Installers need somewhere to run patch cords beside the equipment in a 750 mm wide network cabinet without giving up rack units. The product is a vertical rack cable manager, sold in sections of 20 rack units; two stacked sections fill a cabinet.

Bundles run up and down inside it. Cords leave to either side at every rack unit. They go in and out singly, by hand, while the rack runs, and stay put when others are moved. Some cables pass through to the rear, where the openings must hold back bypass air. Cords leaving the manager must not bear on cut metal.

It is a mid-priced product, so cost matters, but installers judge it by handling. The maker builds cabinets and works sheet metal and plastics. The tooling budget does not cover left- and right-hand versions of a part, and one person assembles a section with hand tools.

| Need | Target or limit |
|---|---|
| Volume | 20,000 sections a year |
| Height | within 889 mm; exits in step with the 44.45 mm rack unit to 1 mm, also where sections stack |
| Room | 125 mm wide, 180 mm forward of the rail |
| Main run | 180 cords of 6 mm at half fill |
| Single cords | 5 to 7.5 mm; push under 15 N |
| Load at the front of any exit | 20 N down or 10 N sideways; lasting set under 0.5 mm |
| Cable weight | 100 N |
| Rear openings | three, each at least 150 x 45 mm clear; 90% of the width closed when empty |
| Mass | 1.7 kg |
| Surroundings | indoors, 5 to 50 °C; structural plastics UL 94 V-0 |
| Cabinet rail | flat 2 mm sheet, open in the middle; keyholes for a 6 mm shank and 11 mm head, 82 mm apart, at 35, 273.05, 615.95 and 882.65 mm |
| Also takes | ties 12 mm wide, M5 bonding screw, cage nuts in 9.5 mm square holes, M6 accessory screws |

## Design

**What the cords ask for**

At half fill, 180 cords of 6 mm need 180 x 28.3 / 0.5 = 10,200 mm² of channel. The channel must be open enough at the sides for one cord to go in without disturbing the rest, yet closed enough to keep a 5 mm cord in. The hard load is the sideways one. A cord dragged with 10 N at the front of an exit, some 150 mm ahead of the plate, twists whatever carries it by about 1,500 Nmm.

**Fingers with a slit between their tips**

A wall with closed holes would mean unplugging each cord to thread it. A duct with a lid frees every cord when the lid comes off. Two rows of fingers with crossbars at their tips avoid both. The window behind is open, and a 4 mm slit between neighbouring crossbars is the only way out.

Fingers folded from the plate's own steel look cheap, but a strip 1.8 mm thick, 10 mm wide and 147.5 mm long fails twice. Its stiffness up and down is 3 x 210,000 x 150 / 147.5³ = 29 N/mm, so a 7.5 mm cord needs over 50 N on each finger. Sideways, 10 N bends it at 1,475 / 5.4 = 273 MPa, nearly twice the 140 MPa at which the softest DC01 yields.

Moulded fingers can be shaped for both directions. Each is a C section, open to the outside, tapering from 11 mm high at the root to 7.5 mm at the tip, with 2 mm walls. The crossbar is 7 mm round and 40.45 mm long, and its round ends lead the cord in. A 7.5 mm cord moves each finger 1.75 mm. Even with the root section all along, that takes 3 x 2,400 x 1,000 x 1.75 / 131³ = 6 N per finger, so the push stays under 12 N. A load of 20 N down gives about 20 x 131 x 5.5 / 1,000 = 14 MPa in plain bending at the root.

**How deep and how wide**

The rows of tips stand 97 mm apart, centre to centre, on a plate 110 mm wide. Between the fingers the channel is about 85 mm wide on average and 134 mm deep. That gives 11,400 mm², or 200 cords. The tips reach 160 mm from the rail. Using the full 180 mm would hold more cords, but it would lengthen the lever on the plate by 14% and the swing of the tips by some 30%, for which the 125 mm room has little to spare.

**The plate and its thickness**

The backplate is DC01 steel. Its two 9 mm flanges seat on the rail and leave room behind the web for everything that hooks through it. Beside a rear opening the web narrows to 12.7 mm at a tie slot. If the twist from a sideways load splits evenly up and down, the shear there is 3 x 738 / (12.7 x 1.8²) = 54 MPa, against about 81 MPa at yield for the softest DC01. Sheet of 1.5 mm would see 77 MPa, with almost no margin, and would let the tips swing too far. Sheet of 2 mm would add about 90 g and break the mass limit.

Each plate has 58 openings and formed features, so at 20,000 a year a progressive die does them, and the flanges are folded on a brake. This asks for one sheet thickness, round punch corners and slots that run right through the bend. Nine pressed bridges act as stops for accessories. A drawn M5 collar, its thread kept free of coating, takes the bonding lead.

Cords that turn rearwards over the plate's top or bottom would lie on a cut edge. Between the strips the web is therefore cut back by 1.2 mm, and a moulded ABS edging sits over it, level with the plate's corners. A 0.5 mm tooth snaps into a hole of the web. The same edging serves both ends.

**Ten fingers to a strip, one strip for both rows**

Forty single fingers would be slow to fit. One strip 889 mm long would need a very long mould and would grow twice as far with heat. Four strips of ten fingers suit the assembler, and a pattern symmetrical about the middle lets one moulding serve either side, turned end for end.

The strip slides in from the side. Under each finger a tab passes through a slot in the plate's bend and runs on as a tongue behind the web, so base and tongue grip the edge like a jaw. Two short middle tabs place the strip and carry the cords' weight. The long ones have 1 mm at each end for heat. At 50 °C the outermost tab moves about 0.36 mm against the steel.

A sideways load puts 1,475 Nmm on the jaw. A long tab is 18.25 mm wide at the web's edge and 3.8 mm thick, which gives 1,475 / 43.9 = 34 MPa. A short tab, 10 mm wide, would reach 61 MPa alone, above the plastic's yield of about 55 MPa. The two middle fingers therefore depend on the base passing load to their neighbours.

Small ribs on the tongues press on the coated web by 0.11 mm and stop rattle. Two latches drop 0.9 mm teeth into the web. They only stop the strip sliding out.

The material is flame-retardant PC-ABS. The mould parts at the level of the tips, with one slide for the back of the base. The base is notched at four windows down to its outer wall, so that a 12 mm tie can pass round that wall.

**Letting cables through but not air**

A rubber flap with slits would leave a hole around each cable. Bristles bend aside only where a cable passes. Each opening has a moulded ABS frame with a clear port of 54 x 166 mm, and a bought strip brush with a 5 x 5 mm steel back and 58 mm bristles. The brush slides endwise into a channel behind the frame's wide border, under five lips. Once the frame is snapped in, the edge of the plate's opening shuts the channel, so the brush needs no fastener.

The bristles pass over the frame's upper collar on their way in, so that is only 1.7 mm high, less than the sheet beside it. A cable led upward would touch the steel. A rounded bar therefore crosses the port just below the collar, behind the bristles, and holds the cable 5 mm off the back of the sheet.

**Hanging on the rail**

Eight headed studs of C10C steel are welded to the back of the web to suit the keyholes. A shallow cone under each head leads it behind the slot. Bare play is 0.7 mm, and the coats leave about 0.4 mm. The lowest pair, at 35 mm, stands just above the first tongues.

**Order of assembly**

1. Weld the studs, then coat the plate, before any plastic is near it.
2. Slide a brush into each frame.
3. Hook each frame's wide side behind the plate and swing it shut.
4. Put on the top and bottom edgings, then press the four strips in with the hand-lever clamp until both latches click.
5. On site, connect the bonding lead, hang the section and lay the cables.

**Check against the brief**

*Size and mass.* Height 888.2 mm, width 110 mm and depth 160 mm from the rail are met at rest; the stud heads reach 5 mm behind the rail's front face. Mass is met as drawn, at about 1.64 kg, which leaves 60 g. The coat takes some 15 g of that, and sheet 0.1 mm over its thickness would take 45 g. Together they use it all, so the sheet must be ordered to a close thickness tolerance and a finished section weighed.

*Pitch.* The exits are drawn at 44.45 mm across every joint. Play in the short slots can shift two strips by 0.44 mm between them, and at 50 °C the outermost fingers move about 0.35 mm more. Against its rack unit an exit is then up to 0.22 + 0.35 = 0.57 mm off. Moulding shrinkage adds to that, so the 1 mm limit is to be tested.

*Cords.* The main run is met with 200 cords. The push is met by calculation, under 12 N. A 5 mm cord is wider than the slit, so 19 windows a side hold it, and so does the one across a joint between sections. Missed at the top and bottom of a stack: the half window beyond the last finger has no second crossbar to close it. Question to the buyer: may these four stay open, as that crossbar would stand beyond the 889 mm? The front between the rows stays open, so the main bundle relies on ties.

*Loads.* The 100 N of cable is met: it puts about 25 N on each strip, or 25 / (2 x 10 x 5.2) = 0.2 MPa of shear in the short tabs. Spread evenly, it is 2.5 N on each finger, about 2 MPa at the root. The 20 N and 10 N loads are to be tested. By the sum above, the plate yields at about 15 N sideways. With 1.5 mm sheet a tip might swing 12 to 16 mm before it springs back, and the 125 mm room leaves only 10.5 mm outside it. The 1.8 mm sheet cuts the plate's twist by 1 - (1.5 / 1.8)³ = 42%, but not the finger's own bend; whether the tip then stays inside is to be worked out from both and tested; if not, the finger needs a deeper root. The lowest finger has no neighbour to land on, and 20 N down on it may yield one slot corner slightly. If its set then exceeds 0.5 mm, that corner needs a larger radius. Open too is how much of a middle finger's load the base passes on: alone, the short tab yields, so it must grow wider or thicker unless a sum over the neighbouring tabs clears it before release.

*Rear openings.* Size is met at 54 x 166 mm. The longest bristles span 52.6 of 54 mm, or 97%, but they thin out over the last 6 mm, so the 90% closure is to be tested. The brush limits leakage and is not airtight.

*Cut metal.* Met for cords that leave sideways, over the strip's 10 mm high base, and for those that leave rearwards over the frame's sides and lower end or, led upward, over its bar. Met at the plate's own top and bottom too: the rail is open over at most 82 - 11 = 71 mm, so cords that turn rearwards there lie on the 74 mm edging.

*Surroundings.* Heat growth is met, at 0.36 mm within 1 mm of play. Both moulded plastics are specified as V-0, but the rating depends on thickness, so the grades bought must carry it at the 1 mm of the edging and the latch arms, and at the 0.5 mm to which the arms' noses taper; the nylon bristles are not structural and carry no such rating.

*Interfaces.* Rail, ties, bonding screw, cage nuts and M6 screws are met: the studs stand 82 mm apart at the keyholes' four heights, the tie slots are 15 mm long, the collar is M5, the square holes measure 9.5 mm once coated, and the cross slots are 7.5 mm wide.

*Making and cost.* The die and the moulds suit 20,000 sections a year, and no part is handed. Pushing a strip home should take about 100 N, but perhaps 400 N at the tight end of the tolerances, which is too much for comfort; to be tested. A hand-lever clamp must press the strips home, so that nobody pushes that hard. A strip needs about 19 mm at the side to come out, so it is changed with the section off the rail. Cost is not costed; the die, the three moulds and the piece prices must be before release.

design.py (build123d, millimetres) builds the pieces and their assembly, and ends with product, the parts list, where each made piece names the folder of its shop programs. Its other words: bodies: what moves as one, the first standing still; joins: how the copies of a body hold; order: each copy with the way it comes from, and how far; show: about six seconds of the product at work; stands: false if it is held, hung or bolted down; mounted: what a wall, door or bench holds; limbs: a latch, tab or flap that bends as part of its piece; carries: the load of its use; yearly: how many are made in a year; spec: the ratings, loads, sizes and flows of such a product; turn: leaves its place by turning; tools: tool points with their payload.

FILE: design.py
"""Vertical rack cable manager: one 20U section with four finger strips and three brush pass-throughs."""
from math import degrees, radians

from build123d import *


U = 44.45  # rack unit, EIA-310
HEIGHT = 20 * U
STACK_GAP = 0.8  # between two sections, as between rack panels
DRAFT = 1
PLAY = 0.3  # between a moulding and the bare steel; the coat takes 0.08 of it
END_PLAY = 1  # the same along a strip, which grows with heat
CAMBER = 0.2  # fall from the parting line over the base's front and ends
STEP = 0.2  # where two pieces of mould steel meet
LAND = 0.5  # flat at the point of each barb

# Backplate: front face on y = 0, flanges to the rear
WIDTH = 110
SHEET, BEND_R = 1.8, 1.5
FLANGE, FLANGE_R = 9, 2
PUNCH_R = 0.8
SLOT_BACK = 6.3  # reach of the bend slots down the flange
SLOT_IN = 6  # and into the web
SLOT_R, OPENING_R = 1.5, 3  # corners of the long slots and of the brush openings, which the fingers twist
TIE_X, TIE_L = 47, 15  # each long slot widens under a strip's notch, so that a tie 12 wide passes round the strip's outer wall
SQUARE = 9.7  # 9.5 once coated: EIA-310 square hole, for the cage nut of an accessory
FOOT_Z = 25  # the lowest row: one square hole between two bridges
SQUARES = [(0, FOOT_Z), (-13, 322.5), (13, 337.5), (13, 563), (-13, 628), (-13, 648)]
ROUND_D, ROUND_Z = 8, 656
CROSS_L, CROSS_W = 44, 7.5  # cross slots
SEAT_D, SEAT_DROP = 12, 3  # the round seat under the middle of each
CROSS_ZS = [248, 284.5, 594, 866]
BRIDGE_L, BRIDGE_W, BRIDGE_X = 18, 7, 18  # bridges: stops behind the plate for the foot of an accessory
BRIDGE_H = 3.2
SPREAD = 0.37  # of a bridge's front and rear outlines, which gives its ramps the sheet's thickness
BRIDGES = [(-BRIDGE_X, z) for z in (FOOT_Z, 266.5, 582, 853)] + [(BRIDGE_X, z) for z in (FOOT_Z, 235, 303.5, 607.5, 878.5)]
SHOULDER = SHEET + 0.4  # where tongues and barbs lie behind the twice coated plate
EARTH_AT, EARTH_D, EARTH_H = (-15, 877), 5, 1.5  # M5 collar with a bare thread, for the cabinet's bonding lead

# Mounting stud, on the back of the web: it drops into a keyhole of the cabinet's rail, and its cone leads it behind the slot's edges
RAIL_T = 2
RAIL_PLAY = 0.7  # between the bare rail and the cone; the coats take 0.32 of it
STUD_D, STUD_HEAD_D, STUD_CONE, STUD_RIM, STUD_R = 6, 11, 0.8, 1.5, 0.4
STUD_L = FLANGE + RAIL_T + RAIL_PLAY - SHEET  # to the cone
STUD_X, STUD_END = 41, 6.35  # the upper three pairs stand level with the outer holes of a rack unit, EIA-310
STUD_FOOT = 35  # the lowest pair stands above the first tongues, clear of the keyholes of a section below
STUD_ZS = [STUD_FOOT, 6 * U + STUD_END, HEIGHT - 6 * U - STUD_END, HEIGHT - STUD_END]

# Finger strip, lying flat: x along it, fingers toward -y, z = 0 through the tips, +z the outside
FINGERS = 10
ROWS = 97  # between the two rows of tips
STRIP_L = FINGERS * U - 1.5
STRIP_ZS = [HEIGHT / 4, 3 * HEIGHT / 4]
FINGER_XS = [(i - (FINGERS - 1) / 2) * U for i in range(FINGERS)]
BASE_OUT, BASE_IN = (WIDTH - ROWS) / 2, 10
BASE_H, BASE_R = 10, 6
BASE_WALL = 2.4  # the base is hollow from the rear
SPINE = 5.2  # its outer wall, which bridges the notches, leads the melt and runs on into the tabs
CROWN = 7  # depth of the hollow
REACH = 147.5  # from the plate to the middle of a tip
TIP_D, SLIT = 7, 4
ROOT_H, ROOT_IN, ROOT_OUT = 11, 9, 6
NECK_H, NECK_HALF = 7.5, 3.1
FLARE_FROM, FLARE_TO, FLARE_HALF = 16, 4.5, 12
NOSE_R, RIM_R = 2.8, 1
WALL = 2
RIB_Y, RIB_T = 19, 1.4
FLOOR = 3.5  # of the groove, at the root
TAB_L, TAB_GAP = 10, 17  # a short tab, which places the strip; the gap between two long ones, where the base is notched
TAB_SPAN = 53.5  # over a pair of long tabs
TAB_H = SLOT_BACK - PLAY
SHORT_TAB_XS = [-U / 2, U / 2]
NOTCH_XS = [k * U for k in (-4, -2, 2, 4)]
JAW_Z, JAW_R = BASE_OUT - SPINE, 0.8  # bottom of the jaw between base and tongue
GUSSET_FROM, GUSSET_TO = 1, 5.5  # between these depths a long tab narrows to its tongue
CORE_L, CORE_W, CORE_Z = 6, 2, 3.6  # a pocket that cores the base through each long tab
TONGUE_IN, LEAD = 12, 1  # reach of a tongue; the lead-in at its tip
PAD_W, PAD_IN, PAD_RISE = 3, 9, 0.25  # a rib that rises toward the tongue's tip
PAD_TOP = SHEET + 0.05  # its crest, so that the coat springs each tongue by 0.11
PAD_XS = SHORT_TAB_XS + [x + way * ((U - ROOT_H + PAD_W) / 2 + LAND) for x in NOTCH_XS for way in (-1, 1)]
LATCH_XS, WINDOW_L = [-3 * U, 3 * U], 7
LATCH_W, LATCH_T, LATCH_TIP = 4, 1.3, 1  # a tapered arm in each small window
LATCH_ROOT = BASE_OUT - BASE_WALL
TOOTH_IN, TOOTH_H = 7, 0.9  # its tooth, which drops into a hole of the web
FLEX = round(degrees(SLIT / (REACH - FLARE_FROM)), 1)  # a finger gives so far each way, until its tip meets the next

# Brush frame, lying on its face: the border's back is z = 0, +z the rear
FRAME_PITCH = 310
FRAME_ZS = [HEIGHT / 2 + k * FRAME_PITCH for k in (-1, 0, 1)]
FRAME_W, FRAME_L, FRAME_R, EDGE_R = 73, 189, 1.5, 0.8
PORT_LEFT, PORT_RIGHT, PORT_L = -32.5, 21.5, 172
LIPS, LIP_PITCH, LIP_L, LIP_W = 5, 36, 7, 3
COLLAR_W, COLLAR_L, COLLAR_H = 68, 176, 1.7  # the bristles pass over it as the brush slides in
LIP_T, RIDGE_T, RAIL_R = 1.5, 1.5, 1.2
BAR_Y, BAR_W, BAR_Z = 80, 4, 3.6  # a bar across the port's upper end; the bristles pass in front of it
BARB_L, BARB_Y = 8, 77  # two barbs on each side, near the stiff corners, and one at the lower end
SIDE_CATCH, END_CATCH = 0.8, 0.6  # their overlap on the steel

# Strip brush
BACK_W, BACK_T, BACK_PLAY = 5, 5, 0.1  # crimped steel back
CHANNEL_X = COLLAR_W / 2 - WALL  # the wall behind it
BRUSH_L = 173.5  # lies between the channel's end stop and the plate's edge
TRIM, STAGGER = 58, 6
TUFTS, TUFT_PITCH = 84, 2
TUFT_ROOT, TUFT_TIP, TUFT_T, LAYER_GAP = 1.6, 1.1, 0.7, 0.1

# Edging over the plate's top and bottom, between the strips: z = 0 is its outside, and the plate's front lies on y = 0
ENDS = [HEIGHT - STACK_GAP / 2, STACK_GAP / 2]
EDGING_L, EDGING_T, EDGING_H = 74, 1, 6
EDGING_ROOM, EDGING_CUT = 76.6, 1.2  # width and depth by which the web is cut back
CATCH_Z, CATCH_L, CATCH_H = 4.8, 6, 2.2  # hole in the web for the edging's tooth
CATCH_TOOTH, CATCH_W = 0.5, 5

# What the strips slide into, along each edge of the plate: (x from, x to, z, length, corner radius)
BEND_SLOTS = [(WIDTH / 2 - SLOT_IN, WIDTH / 2 + SLOT_IN, z + x, length, radius) for z in STRIP_ZS
              for xs, length, radius in ((NOTCH_XS, TAB_SPAN + 2 * END_PLAY, SLOT_R), (SHORT_TAB_XS, TAB_L + 2 * PLAY, PUNCH_R)) for x in xs]
TIE_SLOTS = [(TIE_X, WIDTH / 2 - SHEET, z + x, TIE_L, SLOT_R) for z in STRIP_ZS for x in NOTCH_XS]
LATCH_HOLES = [(ROWS / 2 - BASE_IN, ROWS / 2 - TOOTH_IN + PLAY, z + x, WINDOW_L, PUNCH_R) for z in STRIP_ZS for x in LATCH_XS]


def make_backplate():
    with BuildPart() as plate:
        with BuildSketch(Plane.XY.offset(STACK_GAP / 2)) as channel:
            Rectangle(WIDTH, FLANGE, align=(Align.CENTER, Align.MIN))
            with Locations((0, SHEET)):
                Rectangle(WIDTH - 2 * SHEET, FLANGE, align=(Align.CENTER, Align.MIN), mode=Mode.SUBTRACT)
            fillet(channel.vertices().filter_by_position(Axis.Y, 0, 0), BEND_R + SHEET)
            fillet(channel.vertices().filter_by_position(Axis.Y, SHEET, SHEET), BEND_R)
        extrude(amount=HEIGHT - STACK_GAP)
        fillet(plate.edges().filter_by(Axis.X).group_by(Axis.Y)[-1], FLANGE_R)

        # brush openings, the holes and cross slots for accessories, and the ends cut back for the edgings
        with BuildSketch(Plane.XZ):
            with Locations(*[(0, z) for z in FRAME_ZS]):
                RectangleRounded(COLLAR_W + 2 * PLAY, COLLAR_L + 2 * PLAY, OPENING_R)
            with Locations(*SQUARES):
                RectangleRounded(SQUARE, SQUARE, PUNCH_R)
            with Locations((0, ROUND_Z)):
                Circle(ROUND_D / 2)
            with Locations(*[(0, z) for z in CROSS_ZS]):
                SlotOverall(CROSS_L, CROSS_W)
                with Locations((0, -SEAT_DROP)):
                    Circle(SEAT_D / 2)
            with Locations(*BRIDGES):
                Rectangle(BRIDGE_L, BRIDGE_W)
            with Locations(*[(0, z) for z in ENDS]):
                RectangleRounded(EDGING_ROOM, 2 * EDGING_CUT, PUNCH_R)
            with Locations(*[(0, z + way * CATCH_Z) for z, way in zip(ENDS, (-1, 1))]):
                RectangleRounded(CATCH_L, CATCH_H, PUNCH_R)
        extrude(amount=-SHEET, mode=Mode.SUBTRACT)

        # slots for the strips' tongues and for ties, holes for the latches
        with BuildSketch(Plane.XZ):
            for start, stop, z, length, radius in BEND_SLOTS + TIE_SLOTS + LATCH_HOLES:
                with Locations(*[(side * (start + stop) / 2, z) for side in (-1, 1)]):
                    RectangleRounded(stop - start, length, radius)
        extrude(amount=-SLOT_BACK, mode=Mode.SUBTRACT)

        # bridges, pressed to the rear
        front, rear = [[(-foot, y), (BRIDGE_H - foot, y + BRIDGE_H), (foot - BRIDGE_H, y + BRIDGE_H), (foot, y)]
                       for foot, y in ((BRIDGE_L / 2 - SPREAD, 0), (BRIDGE_L / 2 + SPREAD, SHEET))]
        with BuildSketch(*[Plane(origin=(x, 0, z)) for x, z in BRIDGES]):
            Polygon((-BRIDGE_L / 2 - SPREAD, 0), *front, (BRIDGE_L / 2 + SPREAD, 0), *reversed(rear), align=None)
        extrude(amount=BRIDGE_W / 2, both=True, dir=(0, 0, 1))

        # earth collar, drawn to the rear
        for diameter, mode in ((EARTH_D + SHEET, Mode.ADD), (EARTH_D, Mode.SUBTRACT)):
            with BuildSketch(Plane.XZ), Locations(EARTH_AT):
                Circle(diameter / 2)
            extrude(amount=-SHEET - EARTH_H, mode=mode)
    return plate.part


def make_mounting_stud():
    """Stands on its welded end."""
    shank, head, top = STUD_D / 2, STUD_HEAD_D / 2, STUD_L + STUD_CONE + STUD_RIM
    with BuildPart() as stud:
        with BuildSketch(Plane.XZ) as profile:
            Polygon((0, 0), (shank, 0), (shank, STUD_L), (head, STUD_L + STUD_CONE), (head, top), (0, top), align=None)
            fillet(profile.vertices().group_by(Axis.X)[-1], STUD_R)
        revolve()
    return stud.part


def sides(part, axis=Axis.Z):
    """The faces that run along the axis."""
    return part.faces().filter_by(lambda f: abs(f.normal_at().dot(axis.direction)) < 0.01)


def finger():
    """A tapered shaft with a flared root and a round crossbar."""
    with BuildPart() as body:
        with BuildSketch():
            with BuildLine():
                shaft = Polyline((0, -REACH), (NECK_H / 2, -REACH), (ROOT_H / 2, -FLARE_FROM))
                flare = TangentArc(shaft @ 1, (FLARE_HALF, -FLARE_TO), tangent=shaft % 1)
                Line(flare @ 1, (0, -FLARE_TO))
                mirror(about=Plane.YZ)
            make_face()
        extrude(amount=BASE_IN, dir=(0, 0, 1))
        draft(sides(body) - body.faces().filter_by(Axis.Y), Plane.XY, DRAFT)
        mirror(about=Plane.XY)
        with BuildSketch(Plane.YZ):
            Polygon((0, -ROOT_IN), (0, ROOT_OUT), (-REACH, NECK_HALF), (-REACH, -NECK_HALF), align=None)
        extrude(amount=U / 2, both=True, mode=Mode.INTERSECT)
        for side, radius in ((0, NOSE_R), (-1, RIM_R)):
            fillet([e for e in body.faces().sort_by(Axis.Z)[side].edges() if abs(e.center().X) > 1], radius)
        with BuildSketch():
            with Locations((0, -REACH)):
                SlotOverall(U - SLIT, TIP_D)
            split(bisect_by=Plane.XZ.offset(REACH))
        revolve(axis=Axis((0, -REACH, 0), (1, 0, 0)))
    return body.part


def finger_groove():
    """The hollow of a finger, open to the outside and parted by a cross rib."""
    root, neck, end = ROOT_H / 2 - WALL, NECK_H / 2 - WALL, TIP_D / 2 + WALL - REACH
    with BuildPart() as groove:
        with BuildSketch():
            Polygon((root, -FLOOR), (-root, -FLOOR), (-root, -FLARE_FROM), (-neck, end), (neck, end), (root, -FLARE_FROM), align=None)
        extrude(amount=BASE_IN, both=True)
        draft(sides(groove), Plane.XY, -DRAFT)
        with BuildSketch(Plane.YZ):
            Polygon((0, WALL - ROOT_IN), (0, BASE_OUT), (-REACH, BASE_OUT), (-REACH, WALL - NECK_HALF), align=None)
        extrude(amount=ROOT_H, both=True, mode=Mode.INTERSECT)
        fillet(groove.faces().sort_by(Axis.Z)[0].edges(), RIM_R)
        with BuildSketch(Plane.XY.offset(-ROOT_IN)):
            with Locations((0, -RIB_Y)):
                Rectangle(ROOT_H, RIB_T)
        extrude(amount=ROOT_IN + BASE_OUT, taper=DRAFT / 2, mode=Mode.SUBTRACT)
    return groove.part


def tab_plans():
    """The outline of each tab with its tongue, seen from the rear. A long tab narrows to the width of a finger's root."""
    near, far, side = TAB_GAP / 2, TAB_SPAN / 2, (U - ROOT_H) / 2
    long = [(far, BASE_OUT), (near, BASE_OUT), (near, -GUSSET_FROM), (side, -GUSSET_TO), (side, -TONGUE_IN), (far, -TONGUE_IN)]
    half = [(TAB_L / 2 - LEAD, -TONGUE_IN), (TAB_L / 2, -PAD_IN), (TAB_L / 2, BASE_OUT)]
    short = half + [(-along, z) for along, z in reversed(half)]
    return ([[(x + way * along, z) for along, z in long[::way]] for x in NOTCH_XS for way in (-1, 1)]
            + [[(x + along, z) for along, z in short] for x in SHORT_TAB_XS])


def base_hollows():
    """The pockets in the back of the base, between the fingers and at the ends. They leave a gusset in front of each long tab."""
    ends = [-STRIP_L / 2 + BASE_WALL, *[x + way * ROOT_H / 2 for x in FINGER_XS for way in (-1, 1)], STRIP_L / 2 - BASE_WALL]
    pockets = []
    for start, stop in zip(ends[::2], ends[1::2]):
        with BuildPart() as pocket:
            with BuildSketch(Plane.XZ):
                with Locations((start, BASE_WALL - BASE_IN)):
                    Rectangle(stop - start, BASE_IN + JAW_Z - BASE_WALL, align=Align.MIN)
                for plan in tab_plans():
                    Polygon(*plan, align=None, mode=Mode.SUBTRACT)
            extrude(amount=CROWN, taper=DRAFT)
            fillet(pocket.edges().filter_by(Axis.X).group_by(Axis.Y)[0].sort_by(Axis.Z)[0], BASE_WALL)
        pockets.append(pocket.part)
    return pockets


def tab_cores():
    """The pockets through the long tabs, where bending strains them least."""
    with BuildPart() as cores:
        with BuildSketch(Plane.XZ.offset(-TAB_H)):
            with Locations(*[(x, CORE_Z) for x in NOTCH_XS]), GridLocations(TAB_GAP + 2 * WALL + CORE_L, 0, 2, 1):
                SlotOverall(CORE_L, CORE_W)
        extrude(amount=TAB_H + CROWN - 1, taper=DRAFT)
    return cores.part.solids()


def core_ways():
    """Where the mould reaches in from the inner side: the notches, which are open to the front, and the windows over the latches."""
    ways = []
    for xs, length, front, end in ((NOTCH_XS, TAB_GAP - STEP, BASE_H + WALL, JAW_Z - STEP), (LATCH_XS, WINDOW_L, CROWN + STEP, LATCH_ROOT)):
        for x in xs:
            with BuildPart() as way:
                with BuildSketch(Plane.XY.offset(-BASE_IN - WALL)), Locations((x, -front)):
                    Rectangle(length, front + WALL, align=(Align.CENTER, Align.MIN))
                extrude(amount=WALL + BASE_IN + end, taper=DRAFT / 2)
                split(bisect_by=Plane.XZ)
            ways.append(way.part)
    return ways


def jaws():
    """The room for the web's edge, between the base and each tongue."""
    lean, lip = radians(DRAFT / 2) * (JAW_Z + TONGUE_IN), LEAD - TONGUE_IN
    rooms = []
    for plan in tab_plans():
        start, stop = min(plan)[0] - STEP / 2, max(plan)[0] + STEP / 2
        with BuildPart() as room:
            with BuildSketch(Plane.YZ.offset(start)) as section:
                Polygon((-lean, -TONGUE_IN), (SHOULDER + LEAD, -TONGUE_IN), (SHOULDER + lean, lip), (SHOULDER, JAW_Z), (0, JAW_Z), align=None)
                fillet(section.vertices().group_by(Axis.Y)[-1], JAW_R)
            extrude(amount=stop - start)
        rooms.append(room.part)
    return rooms


def tabs():
    """Each fills a slot in the plate's bend. Its tongue lies behind the web and takes the finger's tipping."""
    with BuildPart() as row:
        with BuildSketch(Plane.XZ):
            for plan in tab_plans():
                Polygon(*plan, align=None)
        extrude(amount=-TAB_H, taper=DRAFT)
    return row.part


def pad():
    """The rib by which a tongue presses on the web. It rises from the jaw's bottom, and has a flat ramp toward the tip."""
    low, foot = PAD_TOP + PAD_RISE, SHOULDER + LEAD
    with BuildPart() as rib:
        with BuildSketch(Plane.YZ):
            Polygon((low, JAW_Z), (PAD_TOP, -PAD_IN), (low, LEAD - TONGUE_IN), (foot, STEP - TONGUE_IN), (foot, JAW_Z), align=None)
        extrude(amount=PAD_W / 2, both=True)
    return rib.part


def latch():
    """An arm that lies on the web. Its tooth ramps over the plate's bend, and a screwdriver under its nose lifts it."""
    with BuildPart() as arm:
        with BuildSketch(Plane.YZ) as side:
            Polygon((0, LATCH_ROOT), (-LATCH_T, LATCH_ROOT), (-LATCH_TIP, -BASE_IN), (LAND - LATCH_TIP, -BASE_IN),
                    (TOOTH_H, -TOOTH_IN - LAND), (TOOTH_H, -TOOTH_IN), (0, -TOOTH_IN), align=None)
            root = side.vertices().group_by(Axis.Y)[-1].sort_by(Axis.X)[0]
            with Locations((0, LATCH_ROOT)):
                Rectangle(LATCH_T + WALL, LAND, align=(Align.MAX, Align.MIN))
            fillet(side.vertices().sort_by_distance(root)[0], JAW_R)
        extrude(amount=LATCH_W / 2, both=True)
        draft(arm.faces().filter_by(Axis.X), Plane.XY, -DRAFT / 2)
    return arm.part


def make_finger_strip():
    with BuildPart() as strip:
        # round-backed base, drafted from the level of the tips
        with BuildSketch(Plane.YZ) as section:
            fall = BASE_H - CAMBER
            Polygon((0, -BASE_IN), (0, BASE_OUT), (-fall, BASE_OUT), (-BASE_H, 0), (-fall, -BASE_IN), align=None)
            fillet(section.vertices().filter_by_position(Axis.X, -fall, -fall), BASE_R)
        extrude(amount=STRIP_L / 2, both=True)
        with BuildSketch(Plane.XZ):
            end, short = STRIP_L / 2, STRIP_L / 2 - CAMBER
            Polygon((short, -BASE_IN), (end, 0), (short, BASE_OUT), (-short, BASE_OUT), (-end, 0), (-short, -BASE_IN), align=None)
        extrude(amount=BASE_H, mode=Mode.INTERSECT)

        with Locations(*[(x, 0) for x in FINGER_XS]):
            add(finger())
            add(finger_groove(), mode=Mode.SUBTRACT)
        add(base_hollows(), mode=Mode.SUBTRACT)

        # notches, and the tongues and latches that meet the plate
        add(core_ways(), mode=Mode.SUBTRACT)
        add(tabs())
        add(jaws() + tab_cores(), mode=Mode.SUBTRACT)
        with Locations(*[(x, 0) for x in PAD_XS]):
            add(pad())
        with Locations(*[(x, 0) for x in LATCH_XS]):
            add(latch())
    return strip.part


def lip_windows():
    """The windows in the wide border: five run through to a lip, and one joins the port under the bar."""
    with BuildPart() as windows:
        with BuildSketch(Plane.XY.offset(-WALL)):
            with Locations((CHANNEL_X - LIP_W - STEP, 0)), GridLocations(0, LIP_PITCH, 1, LIPS):
                Rectangle(LIP_W + 3 * STEP, LIP_L, align=(Align.MIN, Align.CENTER))
            with Locations((PORT_RIGHT - LAND, -BAR_Y - BAR_W / 2)):
                Rectangle(CHANNEL_X + 2 * STEP - PORT_RIGHT + LAND, BAR_W + 2 * STEP, align=(Align.MIN, Align.CENTER))
        extrude(amount=WALL + BACK_T, taper=DRAFT)
    return windows.part


def barb(wall, catch):
    """Stands on the collar's outside, at x = wall, and snaps behind the plate."""
    tip, root = wall + PLAY + catch, wall - STEP
    with BuildPart() as ramp:
        with BuildSketch(Plane.XZ):
            Polygon((root, SHOULDER), (tip, SHOULDER), (tip, SHOULDER + LAND), (root, BACK_T - STEP), align=None)
        extrude(amount=BARB_L / 2, both=True)
    return ramp.part

def frame_rail():
    """Stiffens both sides and the lower end, and is rounded where cables hang on it."""
    with BuildPart() as rail:
        with BuildSketch():
            RectangleRounded(COLLAR_W, COLLAR_L, OPENING_R - PLAY)
            with Locations((PORT_LEFT, PORT_L / 2)):
                Rectangle(CHANNEL_X - PORT_LEFT, FRAME_L, align=(Align.MIN, Align.MAX), mode=Mode.SUBTRACT)
            split(bisect_by=Plane.XZ.offset(BARB_Y + BARB_L), keep=Keep.BOTTOM)
        extrude(amount=BACK_T)
        draft(sides(rail), Plane.XY, DRAFT)
        fillet(rail.edges().group_by(Axis.Z)[-1].filter_by(Axis.X).sort_by(Axis.Y)[-2], RAIL_R)
    return rail.part


def cable_bar():
    """Holds a cable that is led upward off the plate's edge. It steps over the brush's back."""
    left, right, step, top = PORT_LEFT - 1, CHANNEL_X + WALL - STEP, CHANNEL_X - BACK_W - 2 * STEP, BACK_T + WALL
    with BuildPart() as bar:
        with BuildSketch(Plane.XZ.offset(BAR_Y)):
            Polygon((left, BAR_Z), (step, BAR_Z), (step, BACK_T), (right, BACK_T), (right, top), (left, top), align=None)
        extrude(amount=BAR_W)
        draft(bar.faces().filter_by(Axis.Y), Plane.XY, DRAFT)
        fillet(bar.edges().filter_by(Axis.X).group_by(Axis.Z)[-1], RAIL_R)
    return bar.part


def make_brush_frame():
    back_x = CHANNEL_X - BACK_W - 2 * BACK_PLAY
    with BuildPart() as frame:
        # border
        with BuildSketch():
            RectangleRounded(FRAME_W, FRAME_L, FRAME_R)
            with Locations((PORT_LEFT, 0)):
                RectangleRounded(PORT_RIGHT - PORT_LEFT, PORT_L, EDGE_R, align=(Align.MIN, Align.CENTER), mode=Mode.SUBTRACT)
        extrude(amount=-WALL)
        fillet(frame.edges().group_by(Axis.Z)[0], EDGE_R)

        # low collar over the plate's cut edge, open where the brush slides in; ridge in front of the brush's back
        with BuildSketch():
            RectangleRounded(COLLAR_W, COLLAR_L, OPENING_R - PLAY)
            with Locations((PORT_LEFT, 0)):
                RectangleRounded(back_x - RIDGE_T - PORT_LEFT, PORT_L, EDGE_R, align=(Align.MIN, Align.CENTER), mode=Mode.SUBTRACT)
            with Locations((back_x, PORT_L / 2)):
                Rectangle(CHANNEL_X - back_x, FRAME_L, align=(Align.MIN, Align.MAX), mode=Mode.SUBTRACT)
        extrude(amount=COLLAR_H, taper=DRAFT)
        add(frame_rail())

        # five lips, which bear on the brush's back
        add(lip_windows(), mode=Mode.SUBTRACT)
        with BuildSketch(Plane.XY.offset(BACK_T)):
            with Locations((CHANNEL_X - LIP_W, 0)), GridLocations(0, LIP_PITCH, 1, LIPS):
                Rectangle(LIP_W + WALL - STEP, LIP_L - 2 * STEP, align=(Align.MIN, Align.CENTER))
        extrude(amount=LIP_T, taper=DRAFT)

        add(cable_bar())

        # barbs
        with PolarLocations(0, 2), Locations((0, -BARB_Y), (0, BARB_Y)):
            add(barb(COLLAR_W / 2, SIDE_CATCH))
        add(barb(COLLAR_L / 2, END_CATCH), rotation=(0, 0, 90))
    return frame.part

def make_strip_brush():
    """Its back lies along y, from x = 0 to the left; the bristles point to -x."""
    with BuildPart() as brush:
        Box(BACK_W, BRUSH_L, BACK_T, align=(Align.MAX, Align.CENTER, Align.MIN))
        fillet(brush.edges(), LAND)  # its ends are pinched
        for side, count, trim in ((-1, TUFTS, TRIM), (1, TUFTS - 1, TRIM - STAGGER)):
            tuft = [(-BACK_W, -TUFT_ROOT / 2), (-BACK_W - trim, -TUFT_TIP / 2), (-BACK_W - trim, TUFT_TIP / 2), (-BACK_W, TUFT_ROOT / 2)]
            comb = [(x, y + (i - (count - 1) / 2) * TUFT_PITCH) for i in range(count) for x, y in tuft]
            with BuildSketch(Plane.XY.offset(BACK_T / 2 + side * LAYER_GAP / 2)):
                Polygon((-BACK_W / 2, comb[-1][1]), *reversed(comb), (-BACK_W / 2, comb[0][1]), align=None)
            extrude(amount=TUFT_T, dir=(0, 0, side))
    return brush.part


def make_edging():
    """A clip over the end of the web. Its tooth drops into a hole there."""
    front, back = -EDGING_T, PAD_TOP + EDGING_T
    catch, foot = CATCH_H / 2 - STEP - CATCH_Z, STEP - CATCH_H / 2 - CATCH_Z
    with BuildPart() as edging:
        with BuildSketch(Plane.YZ) as section:
            Polygon((front, -EDGING_H), (0, -EDGING_H), (0, -EDGING_T), (PAD_TOP, -EDGING_T),
                    (PAD_TOP, -EDGING_H), (back, -EDGING_H), (back, 0), (front, 0), align=None)
            corners = section.vertices().group_by(Axis.X)
            fillet([*corners[0], *corners[-1]], EDGE_R)
        extrude(amount=EDGING_L / 2, both=True)
        with BuildSketch(Plane.YZ):
            Polygon((PAD_TOP + LAND, catch), (PAD_TOP - CATCH_TOOTH, catch), (PAD_TOP - CATCH_TOOTH, catch - LAND),
                    (PAD_TOP, foot), (PAD_TOP + LAND, foot), align=None)
        extrude(amount=CATCH_W / 2, both=True)
    return edging.part


def frame_place(z):
    """Face to the front, open end of the channel upward."""
    return Location((0, 0, z), (-90, 0, 0))


if __name__ == "__main__":
    stud, strip, frame, brush = make_mounting_stud(), make_finger_strip(), make_brush_frame(), make_strip_brush()
    edging = make_edging()
    in_channel = Location((CHANNEL_X - BACK_PLAY, (PORT_L - BRUSH_L) / 2 - BACK_PLAY, 0))
    assembly = Compound(children=[
        Location((0, 0, 0)) * make_backplate(),  # Backplate-1
        *[Location((side * STUD_X, SHEET, z), (-90, 0, 0)) * stud for side in (-1, 1) for z in STUD_ZS],  # Mounting stud
        *[Location((side * ROWS / 2, 0, z), (0, side * 90, 0)) * strip for side in (-1, 1) for z in STRIP_ZS],  # Finger strip
        *[frame_place(z) * frame for z in FRAME_ZS],  # Brush frame
        *[frame_place(z) * in_channel * brush for z in FRAME_ZS],  # Strip brush
        *[Location((0, 0, z), (0, turn, 0)) * edging for z, turn in zip(ENDS, (0, 180))],  # End edging
    ])


def finger_limb(name, x, way):
    """One finger as it bends aside to let a cord through the slit."""
    return {"name": name, "of": "Finger strip-4", "box": [[x - U / 2, -REACH - TIP_D, -BASE_IN], [x + U / 2, -FLARE_FROM, BASE_OUT]],
            "at": [ROWS / 2, -FLARE_FROM, STRIP_ZS[1] - x], "axis": [way, 0, 0], "range": [-FLEX, FLEX]}


STUDS = [f"Mounting stud-{n + 1}" for n in range(2 * len(STUD_ZS))]
STRIPS = [f"Finger strip-{n}" for n in (1, 2, 3, 4)]
EDGINGS = ["End edging-1", "End edging-2"]  # top, bottom
INSERTS = [(f"Brush frame-{n}", f"Strip brush-{n}") for n in (1, 2, 3)]

product = {
    "name": "Vertical rack cable manager, 20U section",
    "yearly": 20000,
    "pieces": {
        "Backplate": {"folder": "backplate", "material": "steel DC01", "finish": "black paint"},  # powder coat
        "Mounting stud": {"folder": "mounting_stud", "material": "cold-heading steel C10C", "finish": "black paint"},
        "Finger strip": {"folder": "finger_strip", "material": "PC-ABS V0", "finish": "black plastic"},
        "Brush frame": {"folder": "brush_frame", "material": "ABS V0", "finish": "black plastic"},
        "Strip brush": {"bought": f"strip brush, crimped steel back {BACK_T} x {BACK_W}, nylon bristles {TRIM}, cut to {BRUSH_L}",
                        "material": "PA6", "finish": "black plastic", "grams": 25},  # its back is plated steel
        "End edging": {"folder": "end_edging", "material": "ABS V0", "finish": "black plastic"},
    },
    "bodies": {"section": ["Backplate-1"]},
    # The studs are stud-welded before the coat. A strip's latches only keep it from sliding out; its tongues carry the load.
    # Each brush is shut in by frame and plate.
    "joins": [[copy, "Backplate-1", "weld"] for copy in STUDS]
             + [[copy, "Backplate-1", "snap"] for copy in STRIPS + EDGINGS + [frame for frame, _ in INSERTS]],
    "order": [
        {"put": ["Backplate-1"]},
        {"put": STUDS, "from": [0, 1, 0], "travel": 20},
        *[step for frame, brush in INSERTS for step in (
            {"group": frame + " with brush", "steps": [{"put": [frame]}, {"put": [brush], "from": [0, 0, 1], "travel": FRAME_L}]},
            {"put": [f"@{frame} with brush"], "path": [[-WALL, 0, 0], [0, -20, 0]],  # wide side hooked in first, then swung shut
             "turn": {"at": [FRAME_W / 2, 0, 0], "axis": [0, 0, 1], "angle": 6}})],
        *[{"put": [copy], "from": [0, 0, way], "travel": 10} for copy, way in zip(EDGINGS, (1, -1))],
        *[{"put": [copy], "from": [side, 0, 0], "travel": 25} for copy, side in zip(STRIPS, (-1, -1, 1, 1))],
    ],
    "limbs": [finger_limb("upper finger", FINGER_XS[4], -1), finger_limb("lower finger", FINGER_XS[5], 1)],
    "show": [
        {"move": {"upper finger": FLEX, "lower finger": FLEX}, "seconds": 1.5},
        {"move": {"upper finger": 0, "lower finger": 0}, "seconds": 1},
        {"move": {"upper finger": FLEX, "lower finger": FLEX}, "seconds": 2},
        {"move": {"upper finger": 0, "lower finger": 0}, "seconds": 1.5},
    ],
    "carries": [{"on": STRIPS, "newtons": 100}],
    "spec": {
        "size": [WIDTH, REACH + TIP_D / 2 + SHEET + STUD_L + STUD_CONE + STUD_RIM, HEIGHT - STACK_GAP],
        "grams": 1640,
        "watts": 0,
        "mates": [],  # the keyholes in the cabinet's rail are its maker's own
        "swap": {"pull": [0, -1, 0], "grip": "Finger strip-4", "tools": False},  # the whole section, once lifted off its keyholes
        "loads": [  # cords on a middle and on an end finger; a cord dragged sideways
            {"on": "Finger strip-4", "newtons": newtons, "way": way, "at": [ROWS / 2, -REACH, STRIP_ZS[1] + x]}
            for newtons, way, x in ((20, [0, 0, -1], U / 2), (20, [0, 0, -1], FINGER_XS[-1]), (10, [1, 0, 0], FINGER_XS[7]))],
    },
    "stands": False,
    "mounted": STUDS,  # they hang in the cabinet's rail, and the flanges lie on it
}
